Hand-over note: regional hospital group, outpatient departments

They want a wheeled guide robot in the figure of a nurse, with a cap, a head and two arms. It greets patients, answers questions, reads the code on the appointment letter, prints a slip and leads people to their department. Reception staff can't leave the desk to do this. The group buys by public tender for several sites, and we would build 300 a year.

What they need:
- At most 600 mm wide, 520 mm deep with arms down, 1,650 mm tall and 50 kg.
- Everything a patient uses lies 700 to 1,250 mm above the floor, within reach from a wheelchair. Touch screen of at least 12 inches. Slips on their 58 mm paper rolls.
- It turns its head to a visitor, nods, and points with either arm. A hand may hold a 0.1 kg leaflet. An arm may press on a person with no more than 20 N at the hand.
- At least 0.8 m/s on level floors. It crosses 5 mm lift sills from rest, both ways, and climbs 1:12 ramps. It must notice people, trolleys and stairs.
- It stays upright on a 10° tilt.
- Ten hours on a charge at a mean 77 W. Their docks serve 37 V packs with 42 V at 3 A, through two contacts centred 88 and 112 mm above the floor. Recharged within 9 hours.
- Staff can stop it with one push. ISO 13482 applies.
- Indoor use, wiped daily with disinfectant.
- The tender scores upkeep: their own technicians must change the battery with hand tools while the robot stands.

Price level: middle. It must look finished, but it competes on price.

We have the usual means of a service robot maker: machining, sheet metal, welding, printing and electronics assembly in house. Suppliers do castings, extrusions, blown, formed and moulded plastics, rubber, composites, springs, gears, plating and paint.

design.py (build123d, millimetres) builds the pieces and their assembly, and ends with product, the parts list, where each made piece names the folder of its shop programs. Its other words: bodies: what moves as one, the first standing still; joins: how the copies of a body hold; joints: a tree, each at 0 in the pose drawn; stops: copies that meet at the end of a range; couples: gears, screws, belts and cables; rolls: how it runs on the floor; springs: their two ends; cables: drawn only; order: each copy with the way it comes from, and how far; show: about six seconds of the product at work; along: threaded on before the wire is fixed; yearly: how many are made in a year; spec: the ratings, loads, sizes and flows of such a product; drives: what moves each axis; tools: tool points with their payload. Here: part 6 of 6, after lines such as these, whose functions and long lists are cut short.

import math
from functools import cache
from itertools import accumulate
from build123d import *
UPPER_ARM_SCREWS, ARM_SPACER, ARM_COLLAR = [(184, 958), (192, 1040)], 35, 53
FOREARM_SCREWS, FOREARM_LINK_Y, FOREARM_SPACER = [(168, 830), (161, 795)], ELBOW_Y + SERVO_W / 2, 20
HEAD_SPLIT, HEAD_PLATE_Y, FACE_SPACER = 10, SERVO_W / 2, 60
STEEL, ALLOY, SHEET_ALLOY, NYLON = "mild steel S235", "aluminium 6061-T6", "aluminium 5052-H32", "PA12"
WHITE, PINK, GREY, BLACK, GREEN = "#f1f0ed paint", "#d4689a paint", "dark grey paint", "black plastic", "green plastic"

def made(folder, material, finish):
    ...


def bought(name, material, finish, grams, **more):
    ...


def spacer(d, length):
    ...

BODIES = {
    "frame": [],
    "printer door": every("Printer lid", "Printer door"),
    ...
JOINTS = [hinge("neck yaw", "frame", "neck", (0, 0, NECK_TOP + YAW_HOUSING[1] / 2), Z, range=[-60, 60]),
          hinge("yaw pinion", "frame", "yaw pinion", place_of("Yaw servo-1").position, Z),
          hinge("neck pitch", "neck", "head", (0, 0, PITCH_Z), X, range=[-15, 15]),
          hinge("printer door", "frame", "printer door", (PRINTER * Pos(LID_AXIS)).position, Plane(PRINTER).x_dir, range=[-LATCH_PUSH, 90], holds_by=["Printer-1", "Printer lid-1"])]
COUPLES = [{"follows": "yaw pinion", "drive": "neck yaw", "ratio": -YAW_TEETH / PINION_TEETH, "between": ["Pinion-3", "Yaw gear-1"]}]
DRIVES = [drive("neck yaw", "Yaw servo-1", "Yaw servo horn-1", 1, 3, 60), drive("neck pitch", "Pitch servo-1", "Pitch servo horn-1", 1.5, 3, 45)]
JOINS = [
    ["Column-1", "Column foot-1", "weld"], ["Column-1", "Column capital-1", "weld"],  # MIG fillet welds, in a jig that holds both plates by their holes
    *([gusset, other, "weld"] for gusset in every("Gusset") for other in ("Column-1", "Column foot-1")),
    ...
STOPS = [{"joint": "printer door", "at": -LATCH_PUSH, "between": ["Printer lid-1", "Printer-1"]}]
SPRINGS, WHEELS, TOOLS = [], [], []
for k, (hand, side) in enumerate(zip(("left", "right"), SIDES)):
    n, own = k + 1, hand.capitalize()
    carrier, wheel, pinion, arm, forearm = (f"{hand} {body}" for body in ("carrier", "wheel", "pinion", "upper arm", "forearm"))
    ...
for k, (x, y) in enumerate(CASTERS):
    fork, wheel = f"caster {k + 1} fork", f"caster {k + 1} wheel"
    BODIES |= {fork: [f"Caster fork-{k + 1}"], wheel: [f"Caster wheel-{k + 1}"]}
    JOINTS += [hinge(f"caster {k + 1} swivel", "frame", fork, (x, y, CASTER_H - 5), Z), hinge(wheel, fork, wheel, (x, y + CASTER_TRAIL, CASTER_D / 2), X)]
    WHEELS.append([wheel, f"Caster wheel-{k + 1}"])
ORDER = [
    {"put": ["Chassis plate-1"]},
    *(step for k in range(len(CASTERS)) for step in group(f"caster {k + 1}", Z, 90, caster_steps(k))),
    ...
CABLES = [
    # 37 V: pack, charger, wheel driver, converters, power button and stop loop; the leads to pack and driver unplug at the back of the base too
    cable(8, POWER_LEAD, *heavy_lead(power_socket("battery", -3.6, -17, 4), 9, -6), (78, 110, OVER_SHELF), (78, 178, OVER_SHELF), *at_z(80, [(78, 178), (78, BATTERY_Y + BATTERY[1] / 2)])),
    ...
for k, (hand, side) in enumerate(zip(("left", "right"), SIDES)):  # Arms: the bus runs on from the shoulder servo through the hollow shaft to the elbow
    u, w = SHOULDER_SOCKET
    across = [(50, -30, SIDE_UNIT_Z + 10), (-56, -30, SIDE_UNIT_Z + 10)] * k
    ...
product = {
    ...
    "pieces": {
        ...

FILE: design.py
        "Elbow ring B": made("elbow_ring_b", NYLON, PINK),
        "Upper arm insert": {"bought": "INSERT M3x6"},
        "Upper arm spacer": spacer(3, ARM_SPACER),
        "Upper arm screw": {"bought": "ISO7380 M3x12"},
        "Forearm insert": {"bought": "INSERT M3x6"},
        "Forearm spacer": spacer(3, FOREARM_SPACER),
        "Wrist insert": {"bought": "INSERT M3x6"},
        "Forearm screw": {"bought": "ISO7380 M3x12"},
        "Face shell": made("face_shell", "ABS", WHITE),
        "Face insert": {"bought": "INSERT M3x6"},
        "Face spacer": spacer(3, FACE_SPACER),
        "Head back": made("head_back", "ABS", WHITE),
        "Cap": made("cap", "ABS", WHITE),
        "Left ear": made("left_ear", NYLON, WHITE),
        "Right ear": made("right_ear", NYLON, WHITE),
        "Left eye lens": made("left_eye_lens", "resin", "#3fd8f0 plastic"),
        "Left pupil": made("left_pupil", "resin", "#101828 plastic"),
        "Left ear light": made("left_ear_light", "resin", "#a98cf0 plastic"),
        "Right eye lens": made("right_eye_lens", "resin", "#3fd8f0 plastic"),
        "Right pupil": made("right_pupil", "resin", "#101828 plastic"),
        "Right ear light": made("right_ear_light", "resin", "#a98cf0 plastic"),
        "Ear lamp": bought("violet LED lamp 5 mm with resistor and leads, 5 V 15 mA", "PC", "#a98cf0 plastic", 0.5),
        "Mouth grille": made("mouth_grille", NYLON, "#7a3545 paint"),
        "Badge": made("badge", NYLON, "#a3182e paint"),
        "Eye board": made("eye_board", "FR4", GREEN),
        "Eye board screw": {"bought": "ISO7380 M3x6"},
        "Camera": bought("camera module 1080p, USB 5 V 1 W", "FR4", BLACK, 16),
        "Camera screw": {"bought": "TAPPING 2.9x9.5"},
        "Face screw": {"bought": "ISO7380 M3x10"},
        "Head back screw": {"bought": "ISO7380 M3x8"},
        "Cap screw": {"bought": "TAPPING 2.9x9.5"},
    },
    "bodies": BODIES,
    "joins": JOINS,
    "joints": JOINTS,
    "stops": STOPS,
    "couples": COUPLES,
    "springs": SPRINGS,
    "drives": DRIVES,
    "tools": TOOLS,
    "rolls": {"along": [0, -1, 0], "wheels": WHEELS},
    # Rails (source, volts, amperes)
    #   pack      battery by XT60 to the power board, 37 V, fuse 20 A; dock and socket charge it with 42 V 3 A, each through its own 5 A fuse and diode
    #   key       power button, 37 V, fuse 5 A: stop loop and the coils of the stop relays, and through a diode the switched rail
    #   switched  computer, printer and sensor converters; a hold-on relay keeps it live after switching off, until both computers have shut down
    #   drives    two stop relays in series, each rated 20 A at 200 V DC: wheel driver (16 A peak), and through a third the servo converter (fuse 7.5 A)
    #     10 ohms charge the driver's capacitors before the relays close; the net behind each contact is read, and a welded one bars the restart
    #   12 V 15 A servos, each bus chain fused at 4 A; 12 V 10 A both computers, screen and lidar; 9 V 4 A printer
    #   5 V 5 A sensor board and fan, fused at 1.1 A on the board; 5 V USB for the rest
    # Loads (driver or input, cable)
    #   hub motors with Hall sensors and encoders: wheel driver, 8 A peak each, one 5 mm cable out of each axle; RS485 from the navigation computer
    #     every stop is ramped at 1.5 m/s2, or at 0.7 in reverse; without drive power two relays short the windings, and the tyres unload and slip before it can tip over
    #     their coils hang on the driver's own supply, so that the shorts are open whenever it can drive
    #     the key switch over the dock opens both shorts and the stop loop, so that the robot can be wheeled away
    #   six servos with their encoders, 2.3 A peak each, and two ring encoders: servo interface, three bus chains (left arm, right arm, neck); no axis has a brake
    #   stop button, yellow cables: one normally closed contact makes the wheel driver brake; the other cuts the servos at once and the wheels 0.8 s later
    #     the computers stay on, and a latch relay keeps the drives off until the button is released and the restart is confirmed on the screen
    #     switching off, or a blown fuse, drops the latch as well, which opens the driver's brake loop: the same ramped stop
    #   four sonars, eight drop sensors, inertial sensor, beacon receiver and fan: sensor board, one lead each; USB to the navigation computer
    #     its link to the power board reads pack voltage, button, dock, cord, latch and relay contacts, sets the latch and holds the supply on
    #   lidar, depth camera, floor camera, network socket: navigation computer; it is linked to the interaction computer by a network cable
    #     1 m/s only over level floor that the floor camera has seen, to 1.4 m ahead; elsewhere 0.3 m/s, and backward 0.2 m/s, from which the drop sensors stop it within 45 mm
    #   screen, code reader, radio, printer, amplifier with speaker, and the head's hub (microphones, camera, eye boards with the ear lamps): interaction computer
    "cables": CABLES,
    "order": ORDER,
    "show": [
        {"move": {"roll": 250}, "seconds": 1.2},
        {"move": {"neck pitch": 14, "left elbow": 55, "right elbow": 55, "right shoulder": 15}, "light": True, "seconds": 1},
        {"move": {"neck pitch": -6, "neck yaw": 55, "left shoulder": 85, "left elbow": 20, "right elbow": 0, "right shoulder": 0}, "seconds": 1.5},
        {"move": {"neck pitch": 0, "neck yaw": -30, "left shoulder": 0, "left elbow": 0, "right shoulder": 75, "right elbow": 30}, "seconds": 1.5},
        {"move": {"roll": 550, "neck yaw": 0, "right shoulder": 0, "right elbow": 0}, "seconds": 1.4},
    ],
    "spec": {"size": [545, 510, 1478], "grams": 41000, "volts": 37, "watts": 77, "run_hours": 10},
}
